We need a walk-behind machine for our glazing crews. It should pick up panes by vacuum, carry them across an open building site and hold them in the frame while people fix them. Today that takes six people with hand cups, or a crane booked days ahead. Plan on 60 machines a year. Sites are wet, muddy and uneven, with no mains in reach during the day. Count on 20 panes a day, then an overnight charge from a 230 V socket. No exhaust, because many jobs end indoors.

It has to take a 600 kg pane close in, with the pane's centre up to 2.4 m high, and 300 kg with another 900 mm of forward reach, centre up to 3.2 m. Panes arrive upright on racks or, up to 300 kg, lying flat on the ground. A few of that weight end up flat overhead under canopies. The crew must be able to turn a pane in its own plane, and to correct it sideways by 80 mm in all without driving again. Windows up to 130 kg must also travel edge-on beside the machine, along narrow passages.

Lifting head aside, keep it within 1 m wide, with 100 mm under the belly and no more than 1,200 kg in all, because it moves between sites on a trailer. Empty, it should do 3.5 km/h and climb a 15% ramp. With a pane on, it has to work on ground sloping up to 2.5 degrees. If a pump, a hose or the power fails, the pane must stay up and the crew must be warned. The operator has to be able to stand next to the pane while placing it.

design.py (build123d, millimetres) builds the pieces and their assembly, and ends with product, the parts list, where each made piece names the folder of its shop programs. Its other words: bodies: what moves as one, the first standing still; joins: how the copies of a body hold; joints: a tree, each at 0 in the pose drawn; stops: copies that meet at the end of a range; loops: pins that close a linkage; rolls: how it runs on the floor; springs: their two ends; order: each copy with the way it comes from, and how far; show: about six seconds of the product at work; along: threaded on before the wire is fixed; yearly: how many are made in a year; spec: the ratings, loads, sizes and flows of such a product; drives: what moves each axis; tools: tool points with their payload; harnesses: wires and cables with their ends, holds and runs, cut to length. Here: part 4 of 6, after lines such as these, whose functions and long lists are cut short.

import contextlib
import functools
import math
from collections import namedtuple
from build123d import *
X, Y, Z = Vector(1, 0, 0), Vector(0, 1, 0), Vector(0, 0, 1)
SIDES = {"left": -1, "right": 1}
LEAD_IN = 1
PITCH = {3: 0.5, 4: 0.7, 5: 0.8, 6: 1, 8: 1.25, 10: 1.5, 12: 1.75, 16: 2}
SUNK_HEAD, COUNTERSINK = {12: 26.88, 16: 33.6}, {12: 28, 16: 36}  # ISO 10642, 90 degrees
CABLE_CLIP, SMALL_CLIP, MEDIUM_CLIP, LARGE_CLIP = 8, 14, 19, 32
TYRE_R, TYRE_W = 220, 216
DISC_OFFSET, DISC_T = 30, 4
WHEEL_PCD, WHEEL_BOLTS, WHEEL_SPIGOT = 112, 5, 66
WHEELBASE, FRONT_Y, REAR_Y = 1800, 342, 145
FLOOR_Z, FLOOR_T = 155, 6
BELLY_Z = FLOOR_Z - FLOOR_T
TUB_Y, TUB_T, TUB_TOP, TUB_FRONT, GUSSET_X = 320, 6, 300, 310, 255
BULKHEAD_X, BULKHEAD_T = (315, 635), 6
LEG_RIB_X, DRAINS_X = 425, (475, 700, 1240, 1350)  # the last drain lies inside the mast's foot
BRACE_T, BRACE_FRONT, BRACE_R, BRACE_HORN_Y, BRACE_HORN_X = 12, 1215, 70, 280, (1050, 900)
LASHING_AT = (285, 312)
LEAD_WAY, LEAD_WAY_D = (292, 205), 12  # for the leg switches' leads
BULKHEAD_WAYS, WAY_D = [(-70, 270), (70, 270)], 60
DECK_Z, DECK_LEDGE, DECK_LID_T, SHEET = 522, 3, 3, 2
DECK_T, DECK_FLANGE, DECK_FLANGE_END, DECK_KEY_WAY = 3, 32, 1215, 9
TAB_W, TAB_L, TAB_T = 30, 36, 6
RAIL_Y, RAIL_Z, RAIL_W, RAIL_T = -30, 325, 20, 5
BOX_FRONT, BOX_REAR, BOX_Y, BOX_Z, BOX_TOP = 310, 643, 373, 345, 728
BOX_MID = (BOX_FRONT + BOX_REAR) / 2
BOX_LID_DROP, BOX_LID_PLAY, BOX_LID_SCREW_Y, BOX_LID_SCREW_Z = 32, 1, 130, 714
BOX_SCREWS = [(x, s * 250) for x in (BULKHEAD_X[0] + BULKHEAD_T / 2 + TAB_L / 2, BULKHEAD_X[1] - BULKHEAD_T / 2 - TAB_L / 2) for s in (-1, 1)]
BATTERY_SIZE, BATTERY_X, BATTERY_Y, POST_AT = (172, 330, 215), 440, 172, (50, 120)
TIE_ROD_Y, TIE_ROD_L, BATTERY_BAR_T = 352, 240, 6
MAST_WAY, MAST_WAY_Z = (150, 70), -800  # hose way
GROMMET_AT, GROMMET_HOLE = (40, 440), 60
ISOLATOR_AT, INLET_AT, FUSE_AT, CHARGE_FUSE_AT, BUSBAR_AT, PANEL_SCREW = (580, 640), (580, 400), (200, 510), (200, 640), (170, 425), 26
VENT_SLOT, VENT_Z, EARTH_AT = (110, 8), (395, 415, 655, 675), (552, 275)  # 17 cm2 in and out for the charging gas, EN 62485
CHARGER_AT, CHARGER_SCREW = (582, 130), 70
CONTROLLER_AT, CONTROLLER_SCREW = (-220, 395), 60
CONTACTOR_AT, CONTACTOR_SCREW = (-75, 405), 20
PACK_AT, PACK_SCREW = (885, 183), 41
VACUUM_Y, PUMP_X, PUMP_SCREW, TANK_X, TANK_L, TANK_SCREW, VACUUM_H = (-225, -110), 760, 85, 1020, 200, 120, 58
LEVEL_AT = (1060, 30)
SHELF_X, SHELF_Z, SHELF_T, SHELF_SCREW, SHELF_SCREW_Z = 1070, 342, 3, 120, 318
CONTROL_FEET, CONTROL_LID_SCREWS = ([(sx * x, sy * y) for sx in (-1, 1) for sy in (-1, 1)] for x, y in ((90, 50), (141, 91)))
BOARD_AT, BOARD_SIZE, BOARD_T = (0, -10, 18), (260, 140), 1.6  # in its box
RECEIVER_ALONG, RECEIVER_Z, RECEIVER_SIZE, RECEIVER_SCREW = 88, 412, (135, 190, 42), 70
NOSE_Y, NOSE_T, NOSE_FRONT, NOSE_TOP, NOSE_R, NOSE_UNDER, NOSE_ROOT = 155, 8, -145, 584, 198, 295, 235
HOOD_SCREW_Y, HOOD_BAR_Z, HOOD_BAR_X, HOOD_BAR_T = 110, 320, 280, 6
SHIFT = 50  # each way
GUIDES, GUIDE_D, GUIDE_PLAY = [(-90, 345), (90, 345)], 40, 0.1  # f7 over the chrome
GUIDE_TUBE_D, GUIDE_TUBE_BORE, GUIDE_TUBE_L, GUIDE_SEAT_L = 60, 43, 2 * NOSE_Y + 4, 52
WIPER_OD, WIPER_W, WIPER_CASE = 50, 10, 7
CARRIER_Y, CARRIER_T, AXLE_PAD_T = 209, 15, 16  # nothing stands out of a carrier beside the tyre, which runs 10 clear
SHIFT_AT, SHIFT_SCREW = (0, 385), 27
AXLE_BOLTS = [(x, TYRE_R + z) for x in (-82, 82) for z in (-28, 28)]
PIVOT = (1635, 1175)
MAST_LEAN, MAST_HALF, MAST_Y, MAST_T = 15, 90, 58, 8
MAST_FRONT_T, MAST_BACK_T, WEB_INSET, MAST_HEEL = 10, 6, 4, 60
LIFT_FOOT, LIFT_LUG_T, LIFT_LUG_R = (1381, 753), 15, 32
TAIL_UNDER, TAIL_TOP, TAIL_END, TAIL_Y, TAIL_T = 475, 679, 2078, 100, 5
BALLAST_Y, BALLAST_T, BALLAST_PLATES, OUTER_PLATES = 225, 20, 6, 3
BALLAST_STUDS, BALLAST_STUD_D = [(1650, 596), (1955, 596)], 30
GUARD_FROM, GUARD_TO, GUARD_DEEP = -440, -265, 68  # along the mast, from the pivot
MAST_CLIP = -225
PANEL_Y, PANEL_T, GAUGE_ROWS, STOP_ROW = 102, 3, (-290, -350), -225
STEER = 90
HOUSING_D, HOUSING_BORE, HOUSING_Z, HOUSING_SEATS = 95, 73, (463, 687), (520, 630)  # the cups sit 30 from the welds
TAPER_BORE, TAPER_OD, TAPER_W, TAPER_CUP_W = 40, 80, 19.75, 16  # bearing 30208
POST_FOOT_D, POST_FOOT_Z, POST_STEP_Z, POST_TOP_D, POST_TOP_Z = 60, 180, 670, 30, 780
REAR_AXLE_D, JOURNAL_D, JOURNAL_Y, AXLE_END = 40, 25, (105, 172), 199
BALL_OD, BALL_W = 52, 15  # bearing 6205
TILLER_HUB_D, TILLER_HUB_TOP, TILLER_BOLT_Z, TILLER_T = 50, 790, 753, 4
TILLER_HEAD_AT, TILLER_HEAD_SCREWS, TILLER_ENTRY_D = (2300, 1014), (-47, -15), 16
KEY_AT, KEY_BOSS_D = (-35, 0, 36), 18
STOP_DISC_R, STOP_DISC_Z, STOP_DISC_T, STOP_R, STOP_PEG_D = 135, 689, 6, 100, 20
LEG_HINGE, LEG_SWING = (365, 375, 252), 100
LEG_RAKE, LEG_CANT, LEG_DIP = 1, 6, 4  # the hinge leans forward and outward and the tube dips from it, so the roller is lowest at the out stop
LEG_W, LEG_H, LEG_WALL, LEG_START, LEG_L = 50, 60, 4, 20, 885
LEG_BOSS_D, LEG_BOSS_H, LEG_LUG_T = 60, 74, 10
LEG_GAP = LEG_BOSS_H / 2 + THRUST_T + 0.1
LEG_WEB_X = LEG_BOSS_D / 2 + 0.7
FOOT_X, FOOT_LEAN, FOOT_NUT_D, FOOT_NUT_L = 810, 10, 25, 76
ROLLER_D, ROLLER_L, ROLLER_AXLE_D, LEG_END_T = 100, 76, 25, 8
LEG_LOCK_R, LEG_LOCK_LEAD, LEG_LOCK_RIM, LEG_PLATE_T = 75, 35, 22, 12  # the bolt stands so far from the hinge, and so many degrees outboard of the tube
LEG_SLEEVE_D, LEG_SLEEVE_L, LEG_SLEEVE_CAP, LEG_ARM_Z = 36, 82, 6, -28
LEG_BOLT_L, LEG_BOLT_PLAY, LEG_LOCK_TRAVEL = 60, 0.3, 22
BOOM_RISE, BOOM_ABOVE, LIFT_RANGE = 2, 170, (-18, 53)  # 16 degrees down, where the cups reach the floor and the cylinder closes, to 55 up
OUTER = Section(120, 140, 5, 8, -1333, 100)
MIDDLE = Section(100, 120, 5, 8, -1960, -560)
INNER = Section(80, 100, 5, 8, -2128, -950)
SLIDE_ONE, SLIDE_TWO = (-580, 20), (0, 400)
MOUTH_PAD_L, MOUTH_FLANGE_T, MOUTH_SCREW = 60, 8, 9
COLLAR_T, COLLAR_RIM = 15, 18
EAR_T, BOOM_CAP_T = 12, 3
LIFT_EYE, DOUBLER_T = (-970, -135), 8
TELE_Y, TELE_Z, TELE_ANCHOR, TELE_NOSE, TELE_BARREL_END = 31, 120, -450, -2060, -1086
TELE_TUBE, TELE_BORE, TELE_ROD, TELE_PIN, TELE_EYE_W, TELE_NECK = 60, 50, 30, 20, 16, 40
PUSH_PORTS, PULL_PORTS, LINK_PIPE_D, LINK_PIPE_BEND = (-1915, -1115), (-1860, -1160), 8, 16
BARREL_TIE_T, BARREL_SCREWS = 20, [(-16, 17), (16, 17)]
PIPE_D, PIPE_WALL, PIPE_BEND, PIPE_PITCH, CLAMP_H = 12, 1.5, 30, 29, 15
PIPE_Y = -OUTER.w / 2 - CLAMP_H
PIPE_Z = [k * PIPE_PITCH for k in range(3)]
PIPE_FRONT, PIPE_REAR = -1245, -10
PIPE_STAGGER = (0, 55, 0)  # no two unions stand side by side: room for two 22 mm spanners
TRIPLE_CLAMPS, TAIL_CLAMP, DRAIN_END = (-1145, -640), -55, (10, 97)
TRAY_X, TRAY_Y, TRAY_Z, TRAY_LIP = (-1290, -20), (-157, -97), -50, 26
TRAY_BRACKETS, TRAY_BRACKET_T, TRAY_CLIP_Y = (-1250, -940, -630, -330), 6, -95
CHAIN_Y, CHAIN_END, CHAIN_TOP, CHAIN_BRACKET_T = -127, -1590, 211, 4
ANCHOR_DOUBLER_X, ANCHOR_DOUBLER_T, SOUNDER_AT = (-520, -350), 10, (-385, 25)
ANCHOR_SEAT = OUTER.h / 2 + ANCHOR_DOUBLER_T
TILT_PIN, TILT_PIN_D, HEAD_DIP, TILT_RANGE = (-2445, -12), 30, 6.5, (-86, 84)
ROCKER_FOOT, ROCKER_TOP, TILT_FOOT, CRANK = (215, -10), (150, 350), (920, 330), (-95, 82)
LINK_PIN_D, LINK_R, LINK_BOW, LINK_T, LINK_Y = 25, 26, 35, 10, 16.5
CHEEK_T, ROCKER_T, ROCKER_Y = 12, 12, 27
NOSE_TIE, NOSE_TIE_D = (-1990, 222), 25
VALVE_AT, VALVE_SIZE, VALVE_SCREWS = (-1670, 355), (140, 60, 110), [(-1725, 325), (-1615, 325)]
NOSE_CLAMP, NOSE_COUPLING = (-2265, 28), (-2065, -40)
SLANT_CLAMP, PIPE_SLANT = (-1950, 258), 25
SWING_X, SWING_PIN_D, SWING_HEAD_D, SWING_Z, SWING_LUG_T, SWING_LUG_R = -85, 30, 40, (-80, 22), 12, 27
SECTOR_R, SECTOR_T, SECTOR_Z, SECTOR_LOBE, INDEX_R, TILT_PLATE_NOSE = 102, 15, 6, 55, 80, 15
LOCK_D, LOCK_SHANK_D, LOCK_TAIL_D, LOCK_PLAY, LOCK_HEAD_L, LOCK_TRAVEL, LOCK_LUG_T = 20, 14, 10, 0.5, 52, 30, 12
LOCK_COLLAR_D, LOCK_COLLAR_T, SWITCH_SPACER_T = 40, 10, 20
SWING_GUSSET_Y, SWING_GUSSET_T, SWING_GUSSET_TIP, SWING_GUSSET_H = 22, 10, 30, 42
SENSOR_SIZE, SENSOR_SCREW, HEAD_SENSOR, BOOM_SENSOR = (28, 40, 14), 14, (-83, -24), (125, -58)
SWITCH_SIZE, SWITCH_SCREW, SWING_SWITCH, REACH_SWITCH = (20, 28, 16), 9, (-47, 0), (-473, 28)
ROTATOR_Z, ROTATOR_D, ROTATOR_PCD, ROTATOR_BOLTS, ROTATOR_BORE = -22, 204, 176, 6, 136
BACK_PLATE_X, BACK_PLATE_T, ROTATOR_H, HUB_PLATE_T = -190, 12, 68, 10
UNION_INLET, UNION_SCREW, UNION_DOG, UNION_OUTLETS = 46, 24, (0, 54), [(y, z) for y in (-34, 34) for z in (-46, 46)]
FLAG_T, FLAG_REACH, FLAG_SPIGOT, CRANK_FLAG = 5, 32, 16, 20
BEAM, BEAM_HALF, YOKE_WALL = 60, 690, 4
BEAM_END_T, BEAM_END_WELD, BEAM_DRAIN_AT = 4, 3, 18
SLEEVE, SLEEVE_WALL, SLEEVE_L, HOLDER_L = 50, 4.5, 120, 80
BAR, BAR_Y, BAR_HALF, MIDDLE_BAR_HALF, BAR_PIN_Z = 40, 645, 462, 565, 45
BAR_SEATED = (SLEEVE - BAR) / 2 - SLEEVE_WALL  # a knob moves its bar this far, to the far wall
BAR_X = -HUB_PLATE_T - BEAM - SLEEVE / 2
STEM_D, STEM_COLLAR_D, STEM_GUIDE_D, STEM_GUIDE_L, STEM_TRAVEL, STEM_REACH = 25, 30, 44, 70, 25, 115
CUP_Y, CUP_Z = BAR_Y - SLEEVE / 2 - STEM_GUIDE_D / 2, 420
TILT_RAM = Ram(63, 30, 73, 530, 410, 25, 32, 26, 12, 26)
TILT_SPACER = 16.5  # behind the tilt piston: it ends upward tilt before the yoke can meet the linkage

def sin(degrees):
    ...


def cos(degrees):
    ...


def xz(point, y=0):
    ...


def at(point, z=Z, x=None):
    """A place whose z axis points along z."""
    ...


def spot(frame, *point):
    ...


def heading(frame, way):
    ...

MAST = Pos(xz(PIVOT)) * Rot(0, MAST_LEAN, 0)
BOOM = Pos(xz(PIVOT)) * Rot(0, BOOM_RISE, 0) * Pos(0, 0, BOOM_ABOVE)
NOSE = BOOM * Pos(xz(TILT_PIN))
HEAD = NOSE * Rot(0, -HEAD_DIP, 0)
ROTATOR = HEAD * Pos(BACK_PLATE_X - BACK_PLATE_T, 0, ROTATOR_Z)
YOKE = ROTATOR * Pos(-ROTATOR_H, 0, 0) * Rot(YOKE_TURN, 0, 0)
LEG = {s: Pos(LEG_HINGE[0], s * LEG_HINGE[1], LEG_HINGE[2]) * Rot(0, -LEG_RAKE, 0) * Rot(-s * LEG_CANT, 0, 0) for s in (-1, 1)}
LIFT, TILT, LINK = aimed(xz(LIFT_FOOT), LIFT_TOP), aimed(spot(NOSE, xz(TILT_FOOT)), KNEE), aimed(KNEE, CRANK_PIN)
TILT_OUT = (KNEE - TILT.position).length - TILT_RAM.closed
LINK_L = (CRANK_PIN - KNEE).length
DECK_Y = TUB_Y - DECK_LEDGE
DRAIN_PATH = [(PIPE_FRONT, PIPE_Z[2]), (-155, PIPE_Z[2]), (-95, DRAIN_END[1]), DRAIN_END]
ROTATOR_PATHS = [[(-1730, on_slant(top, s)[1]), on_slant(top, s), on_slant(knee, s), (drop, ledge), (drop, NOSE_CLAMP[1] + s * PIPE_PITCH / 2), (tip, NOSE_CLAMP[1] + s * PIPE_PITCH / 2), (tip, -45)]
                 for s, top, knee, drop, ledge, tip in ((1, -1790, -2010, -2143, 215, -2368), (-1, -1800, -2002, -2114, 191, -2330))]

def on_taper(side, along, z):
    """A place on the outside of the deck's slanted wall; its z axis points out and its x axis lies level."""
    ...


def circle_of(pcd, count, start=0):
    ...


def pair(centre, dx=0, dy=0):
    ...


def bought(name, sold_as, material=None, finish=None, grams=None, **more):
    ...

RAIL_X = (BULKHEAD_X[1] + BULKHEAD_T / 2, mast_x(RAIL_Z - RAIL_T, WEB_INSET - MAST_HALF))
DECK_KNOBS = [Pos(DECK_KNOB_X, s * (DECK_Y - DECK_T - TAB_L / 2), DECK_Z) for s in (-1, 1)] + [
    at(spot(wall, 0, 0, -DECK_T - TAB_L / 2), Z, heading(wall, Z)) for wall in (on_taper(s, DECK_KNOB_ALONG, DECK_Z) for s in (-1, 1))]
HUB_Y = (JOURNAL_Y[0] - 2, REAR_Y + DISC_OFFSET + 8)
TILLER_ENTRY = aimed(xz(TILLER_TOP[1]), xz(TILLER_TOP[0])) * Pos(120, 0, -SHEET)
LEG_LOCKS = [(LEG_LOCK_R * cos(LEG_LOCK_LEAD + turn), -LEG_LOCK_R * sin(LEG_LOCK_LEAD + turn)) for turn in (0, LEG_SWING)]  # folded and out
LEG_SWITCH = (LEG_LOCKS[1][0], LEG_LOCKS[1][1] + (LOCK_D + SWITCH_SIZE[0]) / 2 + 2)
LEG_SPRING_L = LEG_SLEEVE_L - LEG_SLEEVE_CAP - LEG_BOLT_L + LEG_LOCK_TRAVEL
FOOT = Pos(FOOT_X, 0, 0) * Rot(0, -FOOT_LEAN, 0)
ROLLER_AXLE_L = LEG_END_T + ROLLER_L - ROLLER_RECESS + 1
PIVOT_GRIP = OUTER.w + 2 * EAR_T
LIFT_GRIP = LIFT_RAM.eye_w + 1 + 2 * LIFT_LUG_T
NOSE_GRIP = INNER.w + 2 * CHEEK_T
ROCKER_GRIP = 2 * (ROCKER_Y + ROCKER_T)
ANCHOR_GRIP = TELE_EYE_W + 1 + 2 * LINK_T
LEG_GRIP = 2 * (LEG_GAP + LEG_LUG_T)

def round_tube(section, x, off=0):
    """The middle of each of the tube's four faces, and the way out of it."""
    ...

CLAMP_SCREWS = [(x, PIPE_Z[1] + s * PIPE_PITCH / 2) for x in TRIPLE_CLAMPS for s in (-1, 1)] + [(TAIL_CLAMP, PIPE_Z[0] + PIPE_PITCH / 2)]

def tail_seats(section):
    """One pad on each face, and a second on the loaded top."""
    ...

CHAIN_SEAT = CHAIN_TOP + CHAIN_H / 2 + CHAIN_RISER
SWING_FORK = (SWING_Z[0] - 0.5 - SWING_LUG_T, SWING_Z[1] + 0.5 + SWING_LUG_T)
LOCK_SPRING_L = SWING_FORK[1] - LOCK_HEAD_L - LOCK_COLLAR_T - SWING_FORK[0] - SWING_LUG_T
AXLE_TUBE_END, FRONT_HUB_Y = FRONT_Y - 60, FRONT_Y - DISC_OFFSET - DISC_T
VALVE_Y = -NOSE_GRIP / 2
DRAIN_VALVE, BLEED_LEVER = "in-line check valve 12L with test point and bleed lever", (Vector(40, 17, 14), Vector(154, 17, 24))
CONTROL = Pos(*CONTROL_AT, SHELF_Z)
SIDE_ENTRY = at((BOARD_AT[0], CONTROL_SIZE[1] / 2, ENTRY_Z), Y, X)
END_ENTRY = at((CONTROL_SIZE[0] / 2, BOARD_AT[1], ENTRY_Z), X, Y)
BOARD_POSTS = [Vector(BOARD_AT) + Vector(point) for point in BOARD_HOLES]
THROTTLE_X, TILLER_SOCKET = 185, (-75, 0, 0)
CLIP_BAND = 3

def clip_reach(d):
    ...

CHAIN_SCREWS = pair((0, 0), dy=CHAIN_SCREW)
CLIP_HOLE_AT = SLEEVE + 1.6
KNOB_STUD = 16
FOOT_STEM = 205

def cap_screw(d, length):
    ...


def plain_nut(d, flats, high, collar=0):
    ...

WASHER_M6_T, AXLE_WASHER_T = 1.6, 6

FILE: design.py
@bought("Lock nut M16", "ISO7040 M16")
def make_lock_nut_m16():
    return plain_nut(16, 24, 14.8, 4.8)


@bought("Cap screw M6x10", "ISO4762 M6x10")
def make_cap_screw_m6x10():
    return cap_screw(6, 10)


@bought("Cap screw M10x20", "ISO4762 M10x20")
def make_cap_screw_m10x20():
    return cap_screw(10, 20)


# Where each copy stands, on which body, how it is joined and in which order it goes on
# Screws that have no lock nut go in with medium threadlocker, which is not listed as a join

PLACES, BODIES, JOINS, JOINTS, STOPS, SPRINGS, BENCHES = {}, {"chassis": []}, [], [], [], [], [[]]
CURRENT = {}


def work_on(body, frame=Location()):
    CURRENT.update(body=body, frame=frame)


def lay(piece, place=Location()):
    PLACES.setdefault(piece, []).append(CURRENT["frame"] * place)
    name = f"{piece}-{len(PLACES[piece])}"
    BODIES.setdefault(CURRENT["body"], []).append(name)
    return name


def place_of(copy):
    piece, number = copy.rsplit("-", 1)
    return PLACES[piece][int(number) - 1]


def step(names, way, travel, then=None):
    """One step of the order; then is a second move on the way out."""
    frame = CURRENT["frame"]
    BENCHES[-1].append({"put": names, **({"path": [list(heading(frame, way) * travel), list(heading(frame, then))]} if then else {"from": list(heading(frame, way)), "travel": travel})})


def join(name, kind, *others):
    JOINS.extend([name, other, kind] for other in others)


def put(piece, *places, way=None, travel=60, then=None, **joins):
    """Copies that come along way, or along their own z axis."""
    names, steps = [], {}
    for place in places or [Location()]:
        names.append(lay(piece, place))
        steps.setdefault(tuple(round(v, 6) for v in way or heading(place, Z)), []).append(names[-1])
        for kind, others in joins.items():
            join(names[-1], kind, *others)
    for direction, copies in steps.items():
        step(copies, Vector(direction), travel, then)
    return names


@contextlib.contextmanager
def group(name, way, travel, then=None):
    """What is built aside and then fitted as one."""
    steps = []
    BENCHES[-1].append({"group": name, "steps": steps})
    step(["@" + name], way, travel, then)
    BENCHES.append(steps)
    yield
    BENCHES.pop()


def joint(name, kind, on, moves, point, axis, span=None, **more):
    frame = CURRENT["frame"]
    JOINTS.append({"name": name, "type": kind, "on": on, "moves": moves, "at": list(spot(frame, point)), "axis": list(heading(frame, axis)), **({"range": list(span)} if span else {}), **more})


def stop(name, values, *between):
    STOPS.extend({"joint": name, "at": value, "between": list(between)} for value in values)


def sides(y, x=0, z=0):
    return [Pos(x, s * y, z) for s in (-1, 1)]


def bushes(piece, length, boss, place, boss_length, deep=0):
    """A bush pressed into each end of a boss, so deep under its face."""
    put(piece, place * at(Z * (deep + length), -Z), place * Pos(Z * (boss_length - deep - length)), travel=deep + length + 5, press=boss)


def pin_up(piece, point, out, tail):
    """A pin with its welded flag, and the bolt that keeps it."""
    place = at(point, out, tail)
    with group(f"{piece} {len(PLACES.get(piece, [])) + 1}".lower(), out, 150):
        pin = put(piece, place)
        put("Pin flag", place, weld=pin)
    put("Bolt M8x14", place * Pos(FLAG_REACH, 0, FLAG_T), travel=20)


CLIP_SIZES = {LARGE_CLIP: "Large clip", MEDIUM_CLIP: "Medium clip", SMALL_CLIP: "Small clip", CABLE_CLIP: "Cable clip"}
HOLDS, LEAD_HOLDS = {}, {}


def clip(hold, d, seat, out, to_screw):
    place = at(seat, out, to_screw)
    frame = CURRENT["frame"] * place
    HOLDS[hold] = {"by": put(CLIP_SIZES[d], place, travel=20)[0], "at": list(spot(frame, Z * (d / 2 + CLIP_BAND))), "along": list(heading(frame, Y))}
    put("Cap screw M6x8", place * Pos(clip_reach(d), 0, 2), travel=15)


def mount(piece, place, points, wall=SHEET, travel=60, then=None, screws_then=None):
    """A unit that is screwed on from behind its wall."""
    put(piece, place, travel=travel, then=then)
    put("Button screw M6x12", *[place * at((*p, -wall), -Z) for p in points], travel=20, then=screws_then)


def wheel(name, place, out):
    with group(name, out, 250):
        step([lay("Rim", place), lay("Tyre", place)], out, 250)
    inward = heading(place, Z).dot(out) < 0
    put("Bolt M12x20", *[place * at((*p, DISC_OFFSET + DISC_T * (not inward)), -Z if inward else Z) for p in circle_of(WHEEL_PCD, WHEEL_BOLTS)], travel=30)


def proximity_switch(place, screw="Cap screw M4x25"):
    put("Proximity switch", place, travel=20)
    put(screw, *[place * Pos(*p, SWITCH_SIZE[2]) for p in pair((0, 0), dy=SWITCH_SCREW)], travel=46)


def fit_sensor(piece, place):
    put(piece, place, travel=20)
    put("Cap screw M4x20", *[place * Pos(*p, SENSOR_SIZE[2]) for p in pair((0, 0), dy=SENSOR_SCREW)], travel=21)


def sunk(d, point, side):
    """Where a countersunk screw seats in that side's axle carrier."""
    return at(xz(point, side * (CARRIER_Y + CARRIER_T - (COUNTERSINK[d] - SUNK_HEAD[d]) / 2)), Y * side)


def leg_frame(side):
    """The left leg's parts serve on the right, turned over."""
    return LEG[side] * Rot(90 + 90 * side, 0, 0)


PANEL_TAB = MAST * at((-40, MAST_Y + TAB_L / 2, -470), -X)


def weld_chassis():
    work_on("chassis")
    floor = put("Floor", Pos(0, 0, BELLY_Z))
    with group("mast", Z, 400):
        cheeks = put("Mast cheek", Pos(0, MAST_Y - MAST_T / 2, 0))
        with group("mast front", -Y, 60):  # its lugs are bored before it goes into the mast
            webs = put("Mast front", MAST * Pos(WEB_INSET - MAST_HALF, 0, 0), weld=cheeks)
            put("Lift foot lug", *sides((LIFT_GRIP - LIFT_LUG_T) / 2), way=-X, weld=webs)
        wall = put("Tail wall", MAST * Pos(MAST_HEEL, 0, 0), way=-Y, travel=220, weld=cheeks)
        cheeks += put("Mast cheek", Pos(0, MAST_T / 2 - MAST_Y, 0), way=-Y, travel=100, weld=webs + wall)
        webs += put("Mast back", MAST * Pos(MAST_HALF - WEB_INSET, 0, 0), way=X, weld=cheeks)
        put("Pivot boss", at(xz(PIVOT, 0.5 - OUTER.w / 2), Y), travel=130, weld=cheeks)
        put("Ballast stud", *[at(xz(p, 1 - BALLAST_Y), Y) for p in BALLAST_STUDS], travel=300, weld=cheeks)
        tail = put("Tail floor", Pos(0, 0, TAIL_UNDER), way=Vector(1, 0, -1), weld=cheeks + wall)
        with group("tail plate", Vector(1, 0, 1), 60):
            tail += put("Tail plate", weld=cheeks + tail)
            put("Steering stop", Pos(WHEELBASE + STOP_R, 0, TAIL_TOP + TAIL_T), weld=tail[1:])
        put("Steering housing", Pos(WHEELBASE, 0, HOUSING_Z[0]), way=-Z, travel=250, weld=tail)
        put("Hose guard", MAST * Pos(MAST_HALF - WEB_INSET, 0, GUARD_FROM), way=X, weld=webs[1:])
        put("Screw tab", PANEL_TAB, way=Y, weld=cheeks[:1])
        put("Gauge panel", MAST * Pos(MAST_HALF - 20, 0, 0), way=Y, weld=cheeks[:1])
    join(floor[0], "weld", *cheeks, webs[0], *wall)
    brace = put("Mast brace", Pos(0, 0, TUB_TOP - BRACE_T / 2), way=-X, travel=180, weld=wall + cheeks)
    bulkheads = put("Bulkhead", *[Pos(x, 0, 0) for x in BULKHEAD_X], weld=floor)
    keels = put("Keel", *[at((sum(BULKHEAD_X) / 2, s * (NOSE_Y - NOSE_T / 2), (FLOOR_Z + BOX_Z) / 2), Y) for s in (-1, 1)], way=Z, travel=200, weld=floor + bulkheads)
    put("Cable rail", Pos(sum(RAIL_X) / 2, RAIL_Y, RAIL_Z - RAIL_T / 2), weld=[bulkheads[1], webs[0]])
    for x, y in BOX_SCREWS:
        put("Screw tab", Pos(x, y, BOX_Z), weld=[bulkheads[x > BOX_MID]])
    for name, s in SIDES.items():
        rib = put("Leg rib", Pos(LEG_RIB_X, 0, 0) * Rot(0, 0, 90 - 90 * s), way=Y * s, weld=floor + [keels[s > 0]])
        side = put(f"{name.title()} tub side", way=Y * s, weld=floor + bulkheads + wall + brace + rib)
        with group(f"{name} deck wall", Y * s, 60):
            deck = put(f"{name.title()} deck wall", weld=side + brace + [cheeks[s < 0]])
            put("Clinch nut", DECK_KNOBS[s > 0] * at(Z * -DECK_T, -Z), travel=10, press=deck)
            put("Screw tab", DECK_KNOBS[2 + (s > 0)], weld=deck)
        work_on("chassis", leg_frame(s))
        with group(f"{name} leg bracket", -Y, 60):
            lugs = put("Lower leg lug", Pos(0, 0, s * (LEG_GAP + LEG_LUG_T / 2)))
            plates = put("Leg lock plate", Pos(-LEG_WEB_X - LEG_PLATE_T / 2, 0, 0) * Rot(0, 90 + 90 * s, 0), way=-X, weld=lugs)
            plates += put("Leg stop", at((48, LEG_W / 2 + 0.1 + LEG_LUG_T / 2, 0), Y), weld=lugs)
            lugs += put("Upper leg lug", Pos(0, 0, -s * (LEG_GAP + LEG_LUG_T / 2)), way=Z * -s, weld=plates)
        join(side[0], "weld", *lugs)
        work_on("chassis")
    with group("nose", -X, 60):  # its guide tubes are bored before it goes on the tub
        nose = put("Nose side", Pos(0, NOSE_Y - NOSE_T / 2, 0), weld=bulkheads[:1])
        ties = put("Guide tube", *[at(xz(p, -GUIDE_TUBE_L / 2), Y) for p in GUIDES], way=-Y, weld=nose)
        ties += put("Hood bar", at((NOSE_FRONT, 0, HOOD_BAR_Z), -X), at((HOOD_BAR_X, 0, NOSE_TOP), Z, Y), weld=nose)
        put("Nose side", Pos(0, NOSE_T / 2 - NOSE_Y, 0), way=-Y, weld=ties + bulkheads[:1])
    bushes("Pivot bush", 30, ["Pivot boss-1"], PLACES["Pivot boss"][0], OUTER.w - 1)
    for tube, place in zip(ties, PLACES["Guide tube"]):
        bushes("Guide bush", 40, [tube], place, GUIDE_TUBE_L, WIPER_W)
        bushes("Guide wiper", WIPER_W, [tube], place, GUIDE_TUBE_L)
    for x, bulkhead in zip(BULKHEAD_X, bulkheads):
        put("Bulkhead grommet", *[at((x - BULKHEAD_T / 2, *p), X) for p in BULKHEAD_WAYS], travel=20, snap=[bulkhead])
    for k, (name, s) in enumerate(SIDES.items(), 1):
        for n, (x, plate) in enumerate(zip((BULKHEAD_X[0], LEG_RIB_X, BULKHEAD_X[1]), (bulkheads[0], f"Leg rib-{k}", bulkheads[1]))):
            way = (s * LEAD_WAY[0], LEAD_WAY[1])
            LEAD_HOLDS[f"{name} {n}"] = {"by": put("Lead grommet", at((x - BULKHEAD_T / 2, *way), X), travel=20, snap=[plate])[0], "at": [x, *way], "along": list(X)}
        put("Bolt M12x20", at(xz(LASHING_AT, s * (TUB_Y - TUB_T)), Y * -s), travel=30)
        put("Lashing eye", at(xz(LASHING_AT, s * TUB_Y), Y * s, Z), travel=20)
    put("Mast grommet", MAST * Pos(WEB_INSET - MAST_HALF, 0, MAST_WAY_Z), way=heading(MAST, -X), travel=30, snap=["Mast front-1"])


def fit_leg(name, s):
    leg, lock, arm = f"{name} leg", f"{name} leg lock", LEG[s] * Rot(0, LEG_DIP, 0)
    mouth = Pos(LEG_LOCKS[0][0], -s * LEG_LOCKS[0][1], -LEG_BOSS_H / 2)
    work_on(leg, LEG[s])
    with group(leg, Y * s, 120):
        seat = Rot(90 + 90 * s, 0, 0) * Pos(0, 0, -LEG_BOSS_H / 2)
        boss = put("Leg boss", seat)
        work_on(leg, arm)
        tube = put("Leg tube", way=X, weld=boss)
        put("Foot nut", FOOT * Pos(0, 0, -FOOT_NUT_L / 2), travel=80, weld=tube)
        with group(f"{name} leg end", X, 30):
            end = put("Leg end", at(X * LEG_L, X), weld=tube)
            put("Roller axle", at(X * LEG_L, X), weld=end)
        work_on(leg, LEG[s])
        guide = put("Leg lock sleeve", mouth, way=Y * s, weld=tube)
        put("Leg lock arm", Pos(0, 0, LEG_ARM_Z + LEG_PLATE_T / 2) * Rot(90 + 90 * s, 0, 0), way=Y * s, weld=boss + tube + guide)
        bushes("Hinge bush", 20, boss, seat, LEG_BOSS_H)
        put("Thrust washer", *[at(way * LEG_BOSS_H / 2, way) for way in (-Z, Z)], travel=10)
        work_on(f"{name} roller", arm)
        put("Leg roller", at(X * (LEG_L + LEG_END_T + 0.5), X), travel=80)
        work_on(leg, arm)
        put("Large washer M10", at(X * (LEG_L + ROLLER_AXLE_L), X))
        put("Cap screw M10x20", at(X * (LEG_L + ROLLER_AXLE_L + 2.5), X))
        work_on(f"{name} foot", arm * FOOT * Pos(0, 0, -FOOT_NUT_L / 2 - 42))
        put("Screw foot", way=-Z, travel=170)
        put("Foot handle", Pos(0, 0, FOOT_STEM))
    foot, nut = f"Screw foot-{len(PLACES['Screw foot'])}", f"Foot nut-{len(PLACES['Foot nut'])}"
    turns = [mm / PITCH[16] * 360 for mm in (-20, FOOT_STEM - 18 - FOOT_NUT_L - 42)]
    work_on("chassis", LEG[s])
    pin_up("Leg pin", Z * (-LEG_GRIP / 2), -Z, X)
    proximity_switch(at((LEG_SWITCH[0], -s * LEG_SWITCH[1], -LEG_GRIP / 2), -Z, -Y))  # sees the bolt's tip when the leg is out and locked
    work_on(lock, LEG[s] * mouth)
    head = Z * (LEG_BOLT_L - LEG_LOCK_TRAVEL)
    spring = put("Leg lock spring", Pos(head), way=-Z, travel=110)
    bolt = put("Leg lock bolt", at(head, -Z), travel=120)
    ring = put("Pull ring", Pos(0, 0, LEG_SLEEVE_L), travel=20)
    joint(lock, "slide", leg, lock, head, Z, (0, LEG_LOCK_TRAVEL))
    stop(lock, [0], *ring, *guide)
    stop(lock, [LEG_LOCK_TRAVEL], *bolt, *guide)
    SPRINGS.append({"copy": spring[0], "from": [lock, list(place_of(spring[0]).position)], "to": [leg, list(spot(place_of(spring[0]), Z * LEG_SPRING_L))]})
    work_on("chassis", LEG[s])
    joint(leg, "hinge", "chassis", leg, Vector(), Z * s, (0, LEG_SWING), after={lock: LEG_LOCK_TRAVEL}, holds_by=[*bolt, f"Lower leg lug-{1 + (s > 0)}"])
    stop(leg, [0], *tube, f"Leg stop-{1 + (s > 0)}")
    stop(leg, [LEG_SWING], *tube, f"Leg lock plate-{1 + (s > 0)}")
    work_on(leg, arm)
    joint(f"{name} roller", "hinge", leg, f"{name} roller", X * (LEG_L + ROLLER_L / 2), X)
    joint(f"{name} foot", "screw", leg, f"{name} foot", FOOT.position, heading(FOOT, -Z), turns, pitch=PITCH[16])
    stop(f"{name} foot", turns[:1], foot, nut)
    stop(f"{name} foot", turns[1:], foot.replace("Screw foot", "Foot handle"), nut)


def fit_front_axle():
    cylinder = Pos(xz(SHIFT_AT, NOSE_Y - NOSE_T))
    work_on("chassis")
    barrel = lay("Shift barrel", cylinder)
    work_on("front axle")
    step([barrel, lay("Shift rod", cylinder)], -Y, 70)
    work_on("chassis")
    for x in (-SHIFT_SCREW, SHIFT_SCREW):
        put("Cap screw M8x20", *[cylinder * at((x, -12, z), -Y) for z in (-SHIFT_SCREW, SHIFT_SCREW)], travel=25, then=Vector(x, 0, 260))
    work_on("front axle")
    put("Guide shaft", *[at(xz(p, -CARRIER_Y), Y) for p in GUIDES], travel=420)
    for s in (-1, 1):
        put("Axle carrier", Rot(0, 0, 90 - 90 * s) * Pos(0, CARRIER_Y + CARRIER_T / 2, 0), way=Y * s)
        put("Sunk screw M16x40", *[sunk(16, p, s) for p in GUIDES])
    put("Sunk screw M12x30", sunk(12, SHIFT_AT, 1))
    unit = [lay("Transaxle")]
    for name, s in SIDES.items():
        work_on(f"{name} front wheel")
        unit.append(lay("Half shaft", at((0, s * FRONT_HUB_Y, TYRE_R), Y * s)))
    step(unit, -Z, 200)
    work_on("front axle")
    put("Bolt M12x30", *[at(xz(p, s * (CARRIER_Y + CARRIER_T)), Y * s) for s in (-1, 1) for p in AXLE_BOLTS], travel=30)
    joint("side shift", "slide", "chassis", "front axle", xz(GUIDES[0]), Y, (-SHIFT, SHIFT))
    stop("side shift", (-SHIFT, SHIFT), "Shift rod-1", barrel)
    for name, s in SIDES.items():
        work_on(f"{name} front wheel")
        wheel(f"{name} front wheel", at((0, s * FRONT_Y, TYRE_R), Y * -s), Y * s)
        joint(f"{name} front wheel", "hinge", "front axle", f"{name} front wheel", Vector(0, s * AXLE_TUBE_END, TYRE_R), -Y)


def fit_steering():
    axis = Pos(WHEELBASE, 0, 0)
    lower, upper = at(Z * HOUSING_SEATS[0], -Z), Pos(0, 0, HOUSING_SEATS[1])
    work_on("chassis", axis)
    put("Lower bearing cup", lower, press=["Steering housing-1"])
    put("Steering bearing cup", upper, press=["Steering housing-1"])
    joint("steering", "hinge", "chassis", "steering", Z * TAIL_UNDER, Z, (-STEER, STEER), holds_by="hand")
    stop("steering", (-STEER, STEER), "Steering disc-1", "Steering stop-1")
    work_on("steering", axis)
    with group("steering post", -Z, 360):
        post = put("Steering post", Pos(0, 0, POST_FOOT_Z))
        put("Rear axle", at(Z * TYRE_R, Y), travel=260, weld=post)
        work_on("chassis", axis)
        put("Lower steering seal", at(Z * (HOUSING_Z[0] + LEAD_IN), -Z), way=Z, travel=350, press=["Steering housing-1"])
        work_on("steering", axis)
        put("Lower bearing cone", lower, way=Z, travel=350)
    put("Steering bearing cone", upper, travel=160)
    put("Ring nut", upper * Pos(0, 0, TAPER_W), travel=140)
    work_on("chassis", axis)  # the housing is packed with grease between its seals
    put("Upper steering seal", Pos(0, 0, HOUSING_Z[1] - LEAD_IN), travel=120, press=["Steering housing-1"])
    for name, s in SIDES.items():
        body, stub = f"{name} rear wheel", axis * at(Z * TYRE_R, Y * s)
        work_on(body, stub)
        with group(f"{name} rear hub", Z, 120):
            hub = put("Rear hub", Pos(0, 0, HUB_Y[0]))
            for z, way in ((JOURNAL_Y[0], -Z), (JOURNAL_Y[1] - BALL_W, Z)):
                work_on("steering", stub)
                if way == Z:
                    put("Hub spacer", Pos(0, 0, JOURNAL_Y[0] + BALL_W), travel=80)
                inner = lay("Wheel bearing inner", Pos(0, 0, z))
                work_on(body, stub)
                outer = lay("Wheel bearing outer", Pos(0, 0, z))
                step([inner, outer], way, 40)
                join(outer, "press", *hub)
        work_on("steering", stub)
        put("Axle washer", Pos(0, 0, JOURNAL_Y[1]))
        put("Lock nut M16", Pos(0, 0, JOURNAL_Y[1] + AXLE_WASHER_T))
        work_on(body, stub)
        put("Hub cap", Pos(0, 0, JOURNAL_Y[1] + 2), press=hub)
        wheel(body, Pos(0, 0, REAR_Y), Z)
        joint(body, "hinge", "steering", body, Z * REAR_Y, Z * -s)
    work_on("steering")
    with group("tiller", Z, 122, X * 400):
        hub = put("Tiller hub", Pos(WHEELBASE, 0, POST_STEP_Z))
        put("Steering disc", Pos(WHEELBASE, 0, STOP_DISC_Z), way=-Z, weld=hub)
        cheek = put("Tiller cheek", Pos(0, (TILLER_HUB_D + TILLER_T) / 2, 0), way=Y, weld=hub)
        strips = put("Tiller top", way=-Y, weld=cheek) + put("Tiller underside", way=-Y, weld=cheek)
        put("Tiller cheek", Pos(0, -(TILLER_HUB_D + TILLER_T) / 2, 0), way=-Y, weld=hub + strips)
    put("Tiller grommet", TILLER_ENTRY, snap=strips[:1])
    half = TILLER_HUB_D / 2 + TILLER_T
    put("Bolt M10x70", at((WHEELBASE, -half, TILLER_BOLT_Z), -Y), travel=80)
    put("Lock nut M10", at((WHEELBASE, half, TILLER_BOLT_Z), Y))


def fit_tiller_head():
    half = TILLER_HUB_D / 2 + TILLER_T
    work_on("steering", Pos(xz(TILLER_HEAD_AT)))
    step([lay("Tiller head"), lay("Belly button"), lay("Tiller key", Pos(KEY_AT)), *[lay("Throttle wing", wing) for wing in sides(68, THROTTLE_X, 14)]], X, 90)
    put("Bolt M8x14", *[at((x, s * half, 0), Y * s) for s in (-1, 1) for x in TILLER_HEAD_SCREWS])


BOX_FLOOR = BOX_Z + SHEET
BATTERIES = [Pos(BATTERY_X, s * BATTERY_Y, BOX_FLOOR) for s in (-1, 1)]

def fit_equipment():
    work_on("chassis", Pos(0, 0, FLOOR_Z))
    put("Power pack", Pos(*PACK_AT), travel=400)
    put("Bolt M10x20", *[at((*p, -FLOOR_T), -Z) for p in pair(PACK_AT, dy=PACK_SCREW)])
    fit_sensor("Level sensor", Pos(*LEVEL_AT) * Rot(0, 0, 90))
    for y in VACUUM_Y:
        put("Vacuum pump", Pos(PUMP_X, y), travel=400)
        with group(f"reservoir {VACUUM_Y.index(y) + 1}", Z, 400):
            put("Vacuum tank", Pos(TANK_X, y))
            put("Vacuum valve", Pos(TANK_X + TANK_L / 2 + 10, y, VACUUM_H), way=X)
        put("Cap screw M6x10", *[Pos(*p, 4) for p in pair((PUMP_X, y), PUMP_SCREW) + pair((TANK_X, y), TANK_SCREW, 30)], travel=400)
    work_on("chassis")
    mount("Radio receiver", on_taper(-1, RECEIVER_ALONG, RECEIVER_Z), pair((0, 0), dy=RECEIVER_SCREW), DECK_T, screws_then=Vector(-80, 60, 220))
    work_on("chassis", Pos(SHELF_X, 0, 0))
    with group("board shelf", Y, 60):
        shelf = put("Board shelf")
        put("Clinch nut", *[at((x, DECK_T + SHELF_T - DECK_Y, SHELF_SCREW_Z), Y) for x in (-SHELF_SCREW, SHELF_SCREW)], travel=10, press=shelf)
        work_on("chassis", CONTROL)
        mount("Control box", Location(), CONTROL_FEET, SHELF_T)
        put("Control board", Pos(BOARD_AT), travel=120)
        put("Board screw", *[Pos(post + Z * BOARD_T) for post in BOARD_POSTS], travel=120)
        put("Side cable entry", SIDE_ENTRY, travel=20, snap=["Control box-1"])
        put("End cable entry", END_ENTRY, travel=20, snap=["Control box-1"])
    work_on("chassis")
    put("Button screw M6x12", *[at(xz(p, -DECK_Y), -Y) for p in pair((SHELF_X, SHELF_SCREW_Z), SHELF_SCREW)], travel=20)
    with group("battery box", Z, 20, Vector(0, 120, 280)):
        shell = put("Box shell")
        put("Battery frame", Pos(BATTERY_X, 0, BOX_FLOOR), travel=400, weld=shell)
        put("Earth stud", Pos(*EARTH_AT, BOX_FLOOR), weld=shell)
        put("Weld nut M8", *[at((*p, BOX_Z), -Z) for p in pair((BATTERY_X, 0), dy=TIE_ROD_Y)], weld=shell)
        for piece, x, inward in (("Box front", BOX_FRONT, X), ("Box back", BOX_REAR - SHEET, -X)):
            wall = put(piece, Pos(x, 0, 0), way=-inward, weld=shell)
            put("Clinch nut", *[at((x + SHEET * (inward == X), *p), inward) for p in pair((0, BOX_LID_SCREW_Z), BOX_LID_SCREW_Y)], press=wall)
            put("Lid shim", *[at((x + SHEET * (inward != X), *p), -inward) for p in pair((0, BOX_LID_SCREW_Z), BOX_LID_SCREW_Y)], glue=wall)
        put("Box grommet", at((BOX_REAR - SHEET, *GROMMET_AT), X), snap=wall)
        mount("Traction controller", at((BOX_REAR, *CONTROLLER_AT), X), pair((0, 0), CONTROLLER_SCREW))
        mount("Contactor", at((BOX_REAR, *CONTACTOR_AT), X), pair((0, 0), dy=CONTACTOR_SCREW))
        mount("Minus busbar", at((BOX_REAR, *BUSBAR_AT), X), pair((0, 0), PANEL_SCREW))
        mount("Charger", Pos(*CHARGER_AT, BOX_FLOOR), pair((0, 0), dy=CHARGER_SCREW))
        mount("Fuse holder", at((BOX_REAR - SHEET, *FUSE_AT), -X), pair((0, 0), PANEL_SCREW))
        mount("Charge fuse", at((BOX_REAR - SHEET, *CHARGE_FUSE_AT), -X), pair((0, 0), PANEL_SCREW))
        mount("Isolator", at(xz(ISOLATOR_AT, BOX_Y - SHEET), -Y), pair((0, 0), PANEL_SCREW))
        mount("Charge inlet", at(xz(INLET_AT, BOX_Y - SHEET), -Y), pair((0, 0), PANEL_SCREW), travel=90, then=Z * 400)
    put("Cap screw M6x8", *[Pos(*p, BOX_FLOOR) for p in BOX_SCREWS], travel=15)
    put("Battery", *BATTERIES, travel=400)
    put("Tie rod", *sides(TIE_ROD_Y, BATTERY_X, BOX_Z - 7 + TIE_ROD_L))
    put("Battery bar", Pos(BATTERY_X, 0, BOX_FLOOR + BATTERY_SIZE[2]))
    put("Lock nut M8", *sides(TIE_ROD_Y, BATTERY_X, BOX_FLOOR + BATTERY_SIZE[2] + 6))
    work_on("chassis", MAST)
    clip("mast", LARGE_CLIP, (MAST_HALF - WEB_INSET, -15, MAST_CLIP), X, Y)
    work_on("chassis", PANEL_TAB)
    clip("panel", SMALL_CLIP, X * clip_reach(SMALL_CLIP), Z, -X)
    work_on("chassis", MAST * Pos(MAST_HALF - 20, PANEL_Y, 0))
    for z in GAUGE_ROWS:
        step([lay("Gauge case", at(Z * z, X)), lay("Gauge dial", at((23, 0, z), X))], X, 30)
        put("Gauge nut", at((-PANEL_T, 0, z), -X))
    put("Stop button", at(Z * STOP_ROW, X), travel=30)
    put("Stop contacts", at((-PANEL_T, 0, STOP_ROW), -X))


def fit_ballast():
    work_on("chassis")
    for s in (-1, 1):
        put("Ballast spacer", *[at(xz(p, s * MAST_Y), Y * s) for p in BALLAST_STUDS], travel=180)
        for k in reversed(range(BALLAST_PLATES)):
            put("Ballast plate" if k < OUTER_PLATES else "Inner ballast plate", Pos(0, s * (BALLAST_Y - (k + 0.5) * BALLAST_T), 0), way=Y * s, travel=140)
        put("Large washer M12", *[at(xz(p, s * BALLAST_Y), Y * s) for p in BALLAST_STUDS])
        put("Bolt M12x25", *[at(xz(p, s * (BALLAST_Y + 4)), Y * s) for p in BALLAST_STUDS])


def clamp_halves(piece, points, y, out):
    return put(piece, *[at(xz(p, y), out, Z) for p in points], way=-Y, travel=20)


def mouth_pads(section):
    return [at(point, out, X) for point, out in round_tube(section, section.front - COLLAR_T, -section.wall)]


def mouth_bolts(section):
    for pad in mouth_pads(section):
        seat, aside = pad * at((-MOUTH_FLANGE_T, 0, MOUTH_SCREW), -X, Y), Y * (-200 if pad.position.Y < 0 else 200)
        put("Washer M6", seat, travel=20, then=aside)
        put("Bolt M6x20", seat * Pos(0, 0, WASHER_M6_T), travel=20.5, then=aside)


def tail_pads(piece, section):
    put(piece, *[at(point, out) for point, out in tail_seats(section)], travel=20)


def build_inner_boom():
    work_on("inner boom", BOOM)
    tube = put("Inner boom")
    put("Inner boom end", Pos(INNER.front, 0, 0), way=-X, weld=tube)
    cheek = put("Nose cheek", Pos(0, (NOSE_GRIP - CHEEK_T) / 2, 0), way=Y, weld=tube)
    tie = put("Nose tie", at(xz(NOSE_TIE), -Y), weld=cheek)
    cheek = put("Nose cheek", Pos(0, (CHEEK_T - NOSE_GRIP) / 2, 0), way=-Y, weld=tube + tie)
    put("Chain bracket", Pos(CHAIN_END, 0, 0), way=-Y, weld=cheek)
    work_on("middle boom", BOOM)
    put("Middle mouth pad", *mouth_pads(MIDDLE), way=X, travel=1100)
    work_on("inner boom", BOOM)
    tail_pads("Inner tail pad", INNER)


def build_outer_boom():
    work_on("outer boom", BOOM)
    tube = put("Outer boom")
    put("Outer collar", Pos(OUTER.front, 0, 0), way=-X, weld=tube)
    put("Boom cap", Pos(OUTER.rear, 0, 0), way=X, weld=tube)
    for s in (-1, 1):
        put("Boom ear", Pos(0, s * (OUTER.w + EAR_T) / 2, 0), way=Y * s, weld=tube)
    doubler = put("Lift doubler", Pos(LIFT_EYE[0] + 10, 0, -(OUTER.h + DOUBLER_T) / 2), way=-Z, weld=tube)
    put("Lift eye lug", *sides((LIFT_GRIP - LIFT_LUG_T) / 2), way=-Z, weld=doubler)
    doubler = put("Anchor doubler", Pos(0, 0, OUTER.h / 2), weld=tube)
    put("Anchor lug", *[Pos(0, -TELE_Y, 0) * lug for lug in sides((ANCHOR_GRIP - LINK_T) / 2)], weld=doubler)
    brackets = put("Tray bracket", *[Pos(x, 0, TRAY_Z) for x in TRAY_BRACKETS], way=-Y, weld=tube)
    put("Chain tray", Pos(0, 0, TRAY_Z), weld=brackets)
    proximity_switch(Pos(*REACH_SWITCH, ANCHOR_SEAT))  # sees the barrel tie when the boom is right in


def pair_cylinders():
    barrels = []
    for stage, body, s in (("First", "outer boom", -1), ("Second", "inner boom", 1)):
        seat = Pos(MIDDLE.front, s * TELE_Y, TELE_Z)
        work_on(body, BOOM)
        ram = lay(f"{stage} stage rod", seat)
        work_on("middle boom", BOOM)
        barrels.append(lay(f"{stage} stage barrel", seat))
        step([barrels[-1], ram, lay(f"{stage} stage nut", seat * at(X * -COLLAR_T, -X))], Z, 80)
    tie = Pos(TELE_BARREL_END, 0, TELE_Z)
    put("Barrel tie", tie)
    put("Cap screw M6x35", *[tie * at((BARREL_TIE_T, s * TELE_Y + y, z), X) for s in (-1, 1) for y, z in BARREL_SCREWS])
    for piece, (a, b), s in (("Pull pipe", PULL_PORTS, 1), ("Push pipe", PUSH_PORTS, -1)):
        put(piece, at((a, s * TELE_Y, TELE_Z + TELE_TUBE / 2), Z, Vector(b - a, -2 * s * TELE_Y)), crimp=barrels)


def build_boom():
    work_on("outer boom", BOOM)
    with group("boom", Z, 300):
        build_outer_boom()
        work_on("middle boom", BOOM)
        with group("middle boom", -X, 850):
            tube = put("Middle boom")
            put("Middle collar", Pos(MIDDLE.front, 0, 0), way=-X, weld=tube)
            tail_pads("Middle tail pad", MIDDLE)
        work_on("outer boom", BOOM)
        for pad in mouth_pads(OUTER):
            put("Outer mouth pad", pad, way=-X, travel=MOUTH_PAD_L + 5, then=heading(pad, Z) * 200)
        mouth_bolts(OUTER)
        with group("telescope cylinders", Z, 120):
            pair_cylinders()
        with group("inner boom", -X, 1100):
            build_inner_boom()
        work_on("middle boom", BOOM)
        mouth_bolts(MIDDLE)
        work_on("outer boom", BOOM)
        pin_up("Anchor pin", (TELE_ANCHOR, -TELE_Y - ANCHOR_GRIP / 2, TELE_Z), -Y, X)
        put("Sounder", Pos(*SOUNDER_AT, ANCHOR_SEAT))
        triples, twins = [(x, PIPE_Z[1]) for x in TRIPLE_CLAMPS], CLAMP_SCREWS[-1:]
        with group("boom pipes", -Y, 7):
            clamp_halves("Triple clamp half", triples, PIPE_Y, Y)
            clamp_halves("Twin clamp half", twins, PIPE_Y, Y)
            pipes = put("Boom pipe", *[at((PIPE_FRONT + x, PIPE_Y, z), X) for x, z in zip(PIPE_STAGGER, PIPE_Z[:2])], way=-Y) + put("Drain pipe", Pos(0, PIPE_Y, 0), way=-Y)
            for name, x, z in zip(pipes, PIPE_STAGGER, PIPE_Z):
                put("Pipe union", at((PIPE_FRONT + x, PIPE_Y, z), -X, Z), crimp=[name])
            for name, x, z in zip(pipes[:2], PIPE_STAGGER, PIPE_Z):
                put("Pipe union", at((PIPE_REAR + x, PIPE_Y, z), X, Z), crimp=[name])
            seat, (root, tip) = Pos(xz(DRAIN_PATH[-1], PIPE_Y)), BLEED_LEVER
            step([lay("Drain valve", seat), lay("Bleed knob", seat * at(tip, tip - root))], X, 60)
            join("Drain valve-1", "crimp", pipes[2])
            for half in clamp_halves("Triple clamp half", triples, PIPE_Y, -Y):
                join(half, "clamp", *pipes)
            clamp_halves("Twin clamp half", twins, PIPE_Y, -Y)
        put("Cap screw M6x35", *[at(xz(p, PIPE_Y - CLAMP_H), -Y) for p in CLAMP_SCREWS])
        clip("ear", MEDIUM_CLIP, (-40, -PIVOT_GRIP / 2, -70), -Y, -Z)
        for k, x in enumerate(TRAY_BRACKETS):
            clip(f"tray {k}", MEDIUM_CLIP, (x, TRAY_CLIP_Y, TRAY_Z - TRAY_BRACKET_T), -Z, Y)
        work_on("inner boom", BOOM)
        pin_up("Telescope pin", (TELE_NOSE, NOSE_GRIP / 2, TELE_Z), Y, Z)
    work_on("outer boom", BOOM)
    pin_up("Pivot pin", (0, -PIVOT_GRIP / 2, -BOOM_ABOVE), -Y, Z)
    joint("lift", "hinge", "chassis", "outer boom", Z * -BOOM_ABOVE, Y, LIFT_RANGE)
    joint("first stage", "slide", "outer boom", "middle boom", X * OUTER.front, -X, SLIDE_ONE)
    joint("second stage", "slide", "middle boom", "inner boom", X * MIDDLE.front, -X, SLIDE_TWO)
    stop("first stage", SLIDE_ONE, "First stage barrel-1", "First stage rod-1")
    stop("second stage", SLIDE_TWO, "Second stage rod-1", "Second stage barrel-1")


def fit_ram(name, frame, ram, out, on, way, travel, spacer=0):
    work_on(f"{name} barrel", frame)
    barrel = lay(f"{name.title()} barrel")
    work_on(f"{name} rod", frame)
    step([barrel, lay(f"{name.title()} rod", Pos(out, 0, 0))], way, travel)
    joint(f"{name} barrel", "hinge", on, f"{name} barrel", Vector(), Y)
    joint(f"{name} rod", "slide", f"{name} barrel", f"{name} rod", X * (ram.closed - 100), X, (spacer - out, ram.stroke - out))


def fit_head():
    work_on("inner boom", BOOM)
    put("Head valve block", way=-Y)
    put("Cap screw M8x70", *[at(xz(p, VALVE_Y - VALVE_SIZE[1]), -Y) for p in VALVE_SCREWS], travel=80)
    fixed, moving = Pos(TRAY_X[0] + 12, CHAIN_Y, TRAY_Z + SHEET), at((CHAIN_END, CHAIN_Y, CHAIN_SEAT), -Z)
    upper = lay("Moving chain end", moving)
    work_on("outer boom", BOOM)
    step([upper, lay("Fixed chain end", fixed), lay("Energy chain", Pos(0, CHAIN_Y, 0))], X, 70, Z * 500)
    for body, bracket, wall in (("outer boom", fixed, SHEET), ("inner boom", moving, CHAIN_BRACKET_T)):
        work_on(body, BOOM)
        put("Button screw M6x12", *[bracket * at((*p, -wall), -Z) for p in CHAIN_SCREWS], travel=20)
    work_on("rocker", NOSE)
    with group("rocker", Z, 200):
        seat = at(xz(ROCKER_FOOT, 0.5 - INNER.w / 2), Y)
        boss = put("Rocker boss", seat)
        for s in (-1, 1):
            put("Rocker", Pos(0, s * (ROCKER_Y + ROCKER_T / 2), 0), way=Y * s, weld=boss)
        bushes("Hinge bush", 20, boss, seat, INNER.w - 1)
    work_on("tilt bracket", HEAD)
    with group("tilt bracket", -X, 120):
        seat, upright = at(Y * (0.5 - INNER.w / 2), Y), Pos(SWING_X, 0, SWING_Z[0])
        hinge = put("Swing sleeve", upright)
        plates = [put("Tilt plate", Pos(0, s * (ROCKER_Y + ROCKER_T / 2), 0), way=Y * s, weld=hinge)[0] for s in (-1, 1)]
        boss = put("Tilt boss", seat, travel=90, weld=plates)
        sector = put("Swing sector", Pos(SWING_X, 0, SECTOR_Z), way=-X, travel=100, weld=hinge + plates)
        bushes("Head bush", 30, boss, seat, INNER.w - 1)
        bushes("Head bush", 30, hinge, upright, SWING_Z[1] - SWING_Z[0])
        under = at((SWING_X + SWING_SWITCH[0], SWING_SWITCH[1], SECTOR_Z), -Z, -X)
        put("Switch spacer", under, travel=20)
        proximity_switch(under * Pos(0, 0, SWITCH_SPACER_T), "Cap screw M4x45")  # sees the lock collar when the head is straight and locked
        fit_sensor("Angle sensor", at(xz(HEAD_SENSOR, ROCKER_GRIP / 2), Y))
    work_on("inner boom", NOSE)
    pin_up("Nose pin", xz(ROCKER_FOOT, -NOSE_GRIP / 2), -Y, -Z)
    pin_up("Tilt pin", Y * (-NOSE_GRIP / 2), -Y, X)
    joint("tilt", "hinge", "inner boom", "tilt bracket", Vector(), Y, TILT_RANGE)
    joint("rocker", "hinge", "inner boom", "rocker", xz(ROCKER_FOOT), Y)
    work_on("swing bracket", HEAD)
    lock_seat = HEAD * Pos(SWING_X - INDEX_R, 0, SWING_FORK[0] + SWING_LUG_T)
    with group("swing bracket", -X, 120):
        plate = put("Rotator plate", Pos(BACK_PLATE_X - BACK_PLATE_T, 0, ROTATOR_Z))
        put("Lower swing lug", Pos(SWING_X, 0, SWING_FORK[0]), way=X, weld=plate)
        upper = put("Upper swing lug", Pos(SWING_X, 0, SWING_FORK[1] - SWING_LUG_T), way=X, weld=plate)
        put("Swing gusset", *sides(SWING_GUSSET_Y, SWING_X, SWING_FORK[1]), weld=plate + upper)
        put("Lock lug", Pos(SWING_X, 0, SECTOR_Z - 1 - LOCK_LUG_T), way=X, weld=plate)
        for fixed, turning, screw, points in (("Slewing housing", "Slewing ring", "Cap screw M10x30", circle_of(ROTATOR_PCD, ROTATOR_BOLTS)), ("Rotary union stator", "Rotary union rotor", "Cap screw M8x20", pair((0, 0), UNION_SCREW))):
            work_on("yoke", YOKE)
            ring = lay(turning)
            work_on("swing bracket", ROTATOR)
            step([lay(fixed), ring], -X, 110)
            put(screw, *[at((BACK_PLATE_T, *p), X) for p in points], travel=35)
        put("Hose elbow", *[at((0, s * UNION_INLET, 0), X, Vector(0, 0.3 * s, -1)) for s in (-1, 1)], travel=130)
        work_on("swing lock", lock_seat)
        spring = put("Lock spring", travel=140)
        put("Lock collar", Pos(0, 0, LOCK_SPRING_L), way=X)
    work_on("swing bracket", HEAD * Pos(SWING_X, 0, 0))
    put("Swing pin", at(Z * SWING_FORK[1], -Z), way=Z, travel=140)
    put("Large washer M12", at(Z * SWING_FORK[0], -Z))
    put("Bolt M12x25", at(Z * (SWING_FORK[0] - 4), -Z))
    work_on("swing lock", lock_seat)
    bolt = put("Lock bolt", Pos(0, 0, LOCK_SPRING_L + LOCK_COLLAR_T), travel=170)
    ring = put("Pull ring", at(Z * -SWING_LUG_T, -Z), travel=30)
    joint("swing lock", "slide", "swing bracket", "swing lock", Z * LOCK_SPRING_L, -Z, (0, LOCK_TRAVEL))
    stop("swing lock", [0], *ring, "Lower swing lug-1")
    stop("swing lock", [LOCK_TRAVEL], *bolt, "Lower swing lug-1")
    SPRINGS.append({"copy": spring[0], "from": ["swing bracket", list(place_of(spring[0]).position)], "to": ["swing lock", list(spot(lock_seat, Z * LOCK_SPRING_L))]})
    work_on("swing bracket", HEAD)
    joint("head swing", "hinge", "tilt bracket", "swing bracket", X * SWING_X, Z, (-90, 90), after={"swing lock": LOCK_TRAVEL}, holds_by=bolt + sector)
    stop("head swing", (-90, 90), *plate, *sector)
    fit_ram("tilt", TILT, TILT_RAM, TILT_OUT, "inner boom", Z, 120, TILT_SPACER)
    work_on("inner boom", NOSE)
    pin_up("Tilt pin", xz(TILT_FOOT, NOSE_GRIP / 2), Y, -X)
    work_on("link", LINK)
    with group("link", Z, 120):
        spacer = put("Link spacer", at((LINK_L, -LINK_Y, 0), Y))
        for s in (-1, 1):
            link = put("Curved link", Pos(0, s * (LINK_Y + LINK_T / 2), 0), way=Y * s, weld=spacer)
            put("Link bush", *[at((x, s * LINK_Y, 0), Y * s) for x in (0, LINK_L)], press=link)
    joint("link", "hinge", "rocker", "link", Vector(), Y)
    work_on("tilt bracket", HEAD)
    pin_up("Link pin", xz(CRANK, -ROCKER_GRIP / 2), -Y, xz((cos(CRANK_FLAG), sin(CRANK_FLAG))))
    work_on("rocker", NOSE)
    pin_up("Link pin", xz(ROCKER_TOP, -ROCKER_GRIP / 2), -Y, -Z)
    work_on("inner boom", BOOM)
    y = VALVE_Y - CLAMP_H
    clamps = [at(xz(point, y), -Y, across) for point, across in ((NOSE_CLAMP, Z), (SLANT_CLAMP, xz((-sin(PIPE_SLANT), cos(PIPE_SLANT)))))]
    with group("rotator pipes", -X, 32):
        put("Twin clamp half", *[clamp * Rot(180, 0, 0) for clamp in clamps], way=-Y, travel=20)
        pipes = [put(f"{which} rotator pipe", Pos(0, y, 0), way=-Y, crimp=["Head valve block-1"])[0] for which in ("Outer", "Inner")]
        for name, path in zip(pipes, ROTATOR_PATHS):
            put("Pipe union", at(xz(path[-1], y), -Z), crimp=[name])
        put("Twin clamp half", *clamps, travel=20, clamp=pipes)
    put("Cap screw M6x35", *[clamp * Pos(0, 0, CLAMP_H) for clamp in clamps])
    put("Twin coupling", at(xz(NOSE_COUPLING, VALVE_Y), -Y))
    put("Cap screw M6x30", at(xz(NOSE_COUPLING, VALVE_Y - 22), -Y))
    for k, (point, lean) in enumerate(((NOSE_CLAMP, 45), (SLANT_CLAMP, 45))):  # on the far cheek
        to_screw = xz((sin(lean), -cos(lean)))
        clip(f"nose {k}", CABLE_CLIP, xz(point, NOSE_GRIP / 2) - to_screw * clip_reach(CABLE_CLIP), Y, to_screw)


def cross_pin(centre, out, loop):
    """A clevis pin through a sleeve and its bar, and the clip that keeps it."""
    place = at(centre + out * SLEEVE / 2, out, loop)
    put("Spring clip", place * Pos(0, 0, -CLIP_HOLE_AT), way=loop, travel=25, snap=put("Clevis pin", place, travel=65))


def fit_cup(number, sy, sz):
    name = f"cup {number}"
    holder = Pos(BAR_X, sy * BAR_Y, sz * CUP_Z) * Rot(0, 0, 90 - 90 * sy)
    guide = at((BAR_X - STEM_GUIDE_L / 2, sy * CUP_Y, sz * CUP_Z), X, Vector(0, -sy * CUP_Y, -sz * CUP_Z))
    cup = guide * Pos(0, 0, -STEM_REACH)
    with group(name, Z * sz, 100):
        sleeve_ = put("Cup holder", holder)
        tube = put("Stem guide", guide, way=Y * -sy, weld=sleeve_)
        put("Weld nut M8", holder * at(Y * (SLEEVE / 2), Y), weld=sleeve_)
        bushes("Hinge bush", 20, tube, guide, STEM_GUIDE_L)
        work_on(name, YOKE * cup)
        with group(f"stem {number}", -Z, 110):
            stem = put("Cup stem")
            step([lay("Cup plate"), lay("Cup seal")], -Z, 40)
            spring = put("Cup spring", travel=200)
        put("Washer M16", Pos(0, 0, STEM_REACH + STEM_GUIDE_L))
        put("Lock nut M16", Pos(0, 0, STEM_REACH + STEM_GUIDE_L + 3))
    joint(name, "slide", "yoke", name, Z * STEM_REACH, Z, (0, STEM_TRAVEL))
    stop(name, [0], f"Washer M16-{len(PLACES['Washer M16'])}", *tube)
    stop(name, [STEM_TRAVEL], *stem, *tube)
    SPRINGS.append({"copy": spring[0], "from": [name, list((YOKE * cup).position)], "to": ["yoke", list((YOKE * guide).position)]})
    work_on("yoke", YOKE)
    cross_pin((holder * SEATED).position, X, Z * -sz)
    put("Star knob", holder * SEATED * at(Y * (BAR / 2 + KNOB_STUD), Y))


SEATED = Pos(0, -BAR_SEATED, 0)
BAR_SEATS = [Pos(BAR_X, y, 0) * Rot(0, 0, 180 * (y < 0)) for y in (-BAR_Y, 0, BAR_Y)]
CUPS = [(-1, 1), (-1, -1), (1, -1), (1, 1)]


def fit_yoke():
    work_on("yoke", YOKE)
    with group("yoke", -X, 60):
        middle = X * (-HUB_PLATE_T - BEAM / 2)
        beam = put("Yoke beam", at(middle, Y))
        for out in (-Y, Y):
            put("Yoke beam end", at(middle + out * (BEAM_HALF - BEAM_END_T), out, X), way=out, weld=beam)
        put("Hub plate", way=X, weld=beam)
        for seat in BAR_SEATS:
            sleeve_ = put("Bar sleeve", seat, way=-X, weld=beam)
            put("Weld nut M8", seat * at(Y * (SLEEVE / 2), Y), weld=sleeve_)
    put("Cap screw M10x30", *[at((-HUB_PLATE_T, *p), -X) for p in circle_of(ROTATOR_PCD, ROTATOR_BOLTS, 30)], travel=35)
    put("Hose elbow", *[at((0, sy * UNION_OUTLETS[-1][0], sz * UNION_OUTLETS[-1][1]), -X, Vector(0, sy, 1.6 * sz)) for sy, sz in CUPS], travel=120)
    joint("rotation", "hinge", "swing bracket", "yoke", Vector(), X, (-180, 180))
    bars = [seat * SEATED for seat in BAR_SEATS]
    put("Cross bar", *bars[::2], travel=550)
    put("Middle bar", bars[1], way=-Z, travel=650)
    for bar in bars[::2]:
        cross_pin(bar.position + Z * BAR_PIN_Z, -X, Z)
    put("Bolt M10x65", bars[1] * at((-SLEEVE / 2, 0, BAR_PIN_Z), -X), travel=75)  # the middle bar stays put: a cross bolt in shear, its lock nut only snug
    put("Lock nut M10", bars[1] * at((SLEEVE / 2, 0, BAR_PIN_Z), X), travel=20, then=Z * 150)
    put("Star knob", *[bar * at(Y * (BAR / 2 + KNOB_STUD), Y) for bar in bars])
    for number, corner in enumerate(CUPS, 1):
        fit_cup(number, *corner)
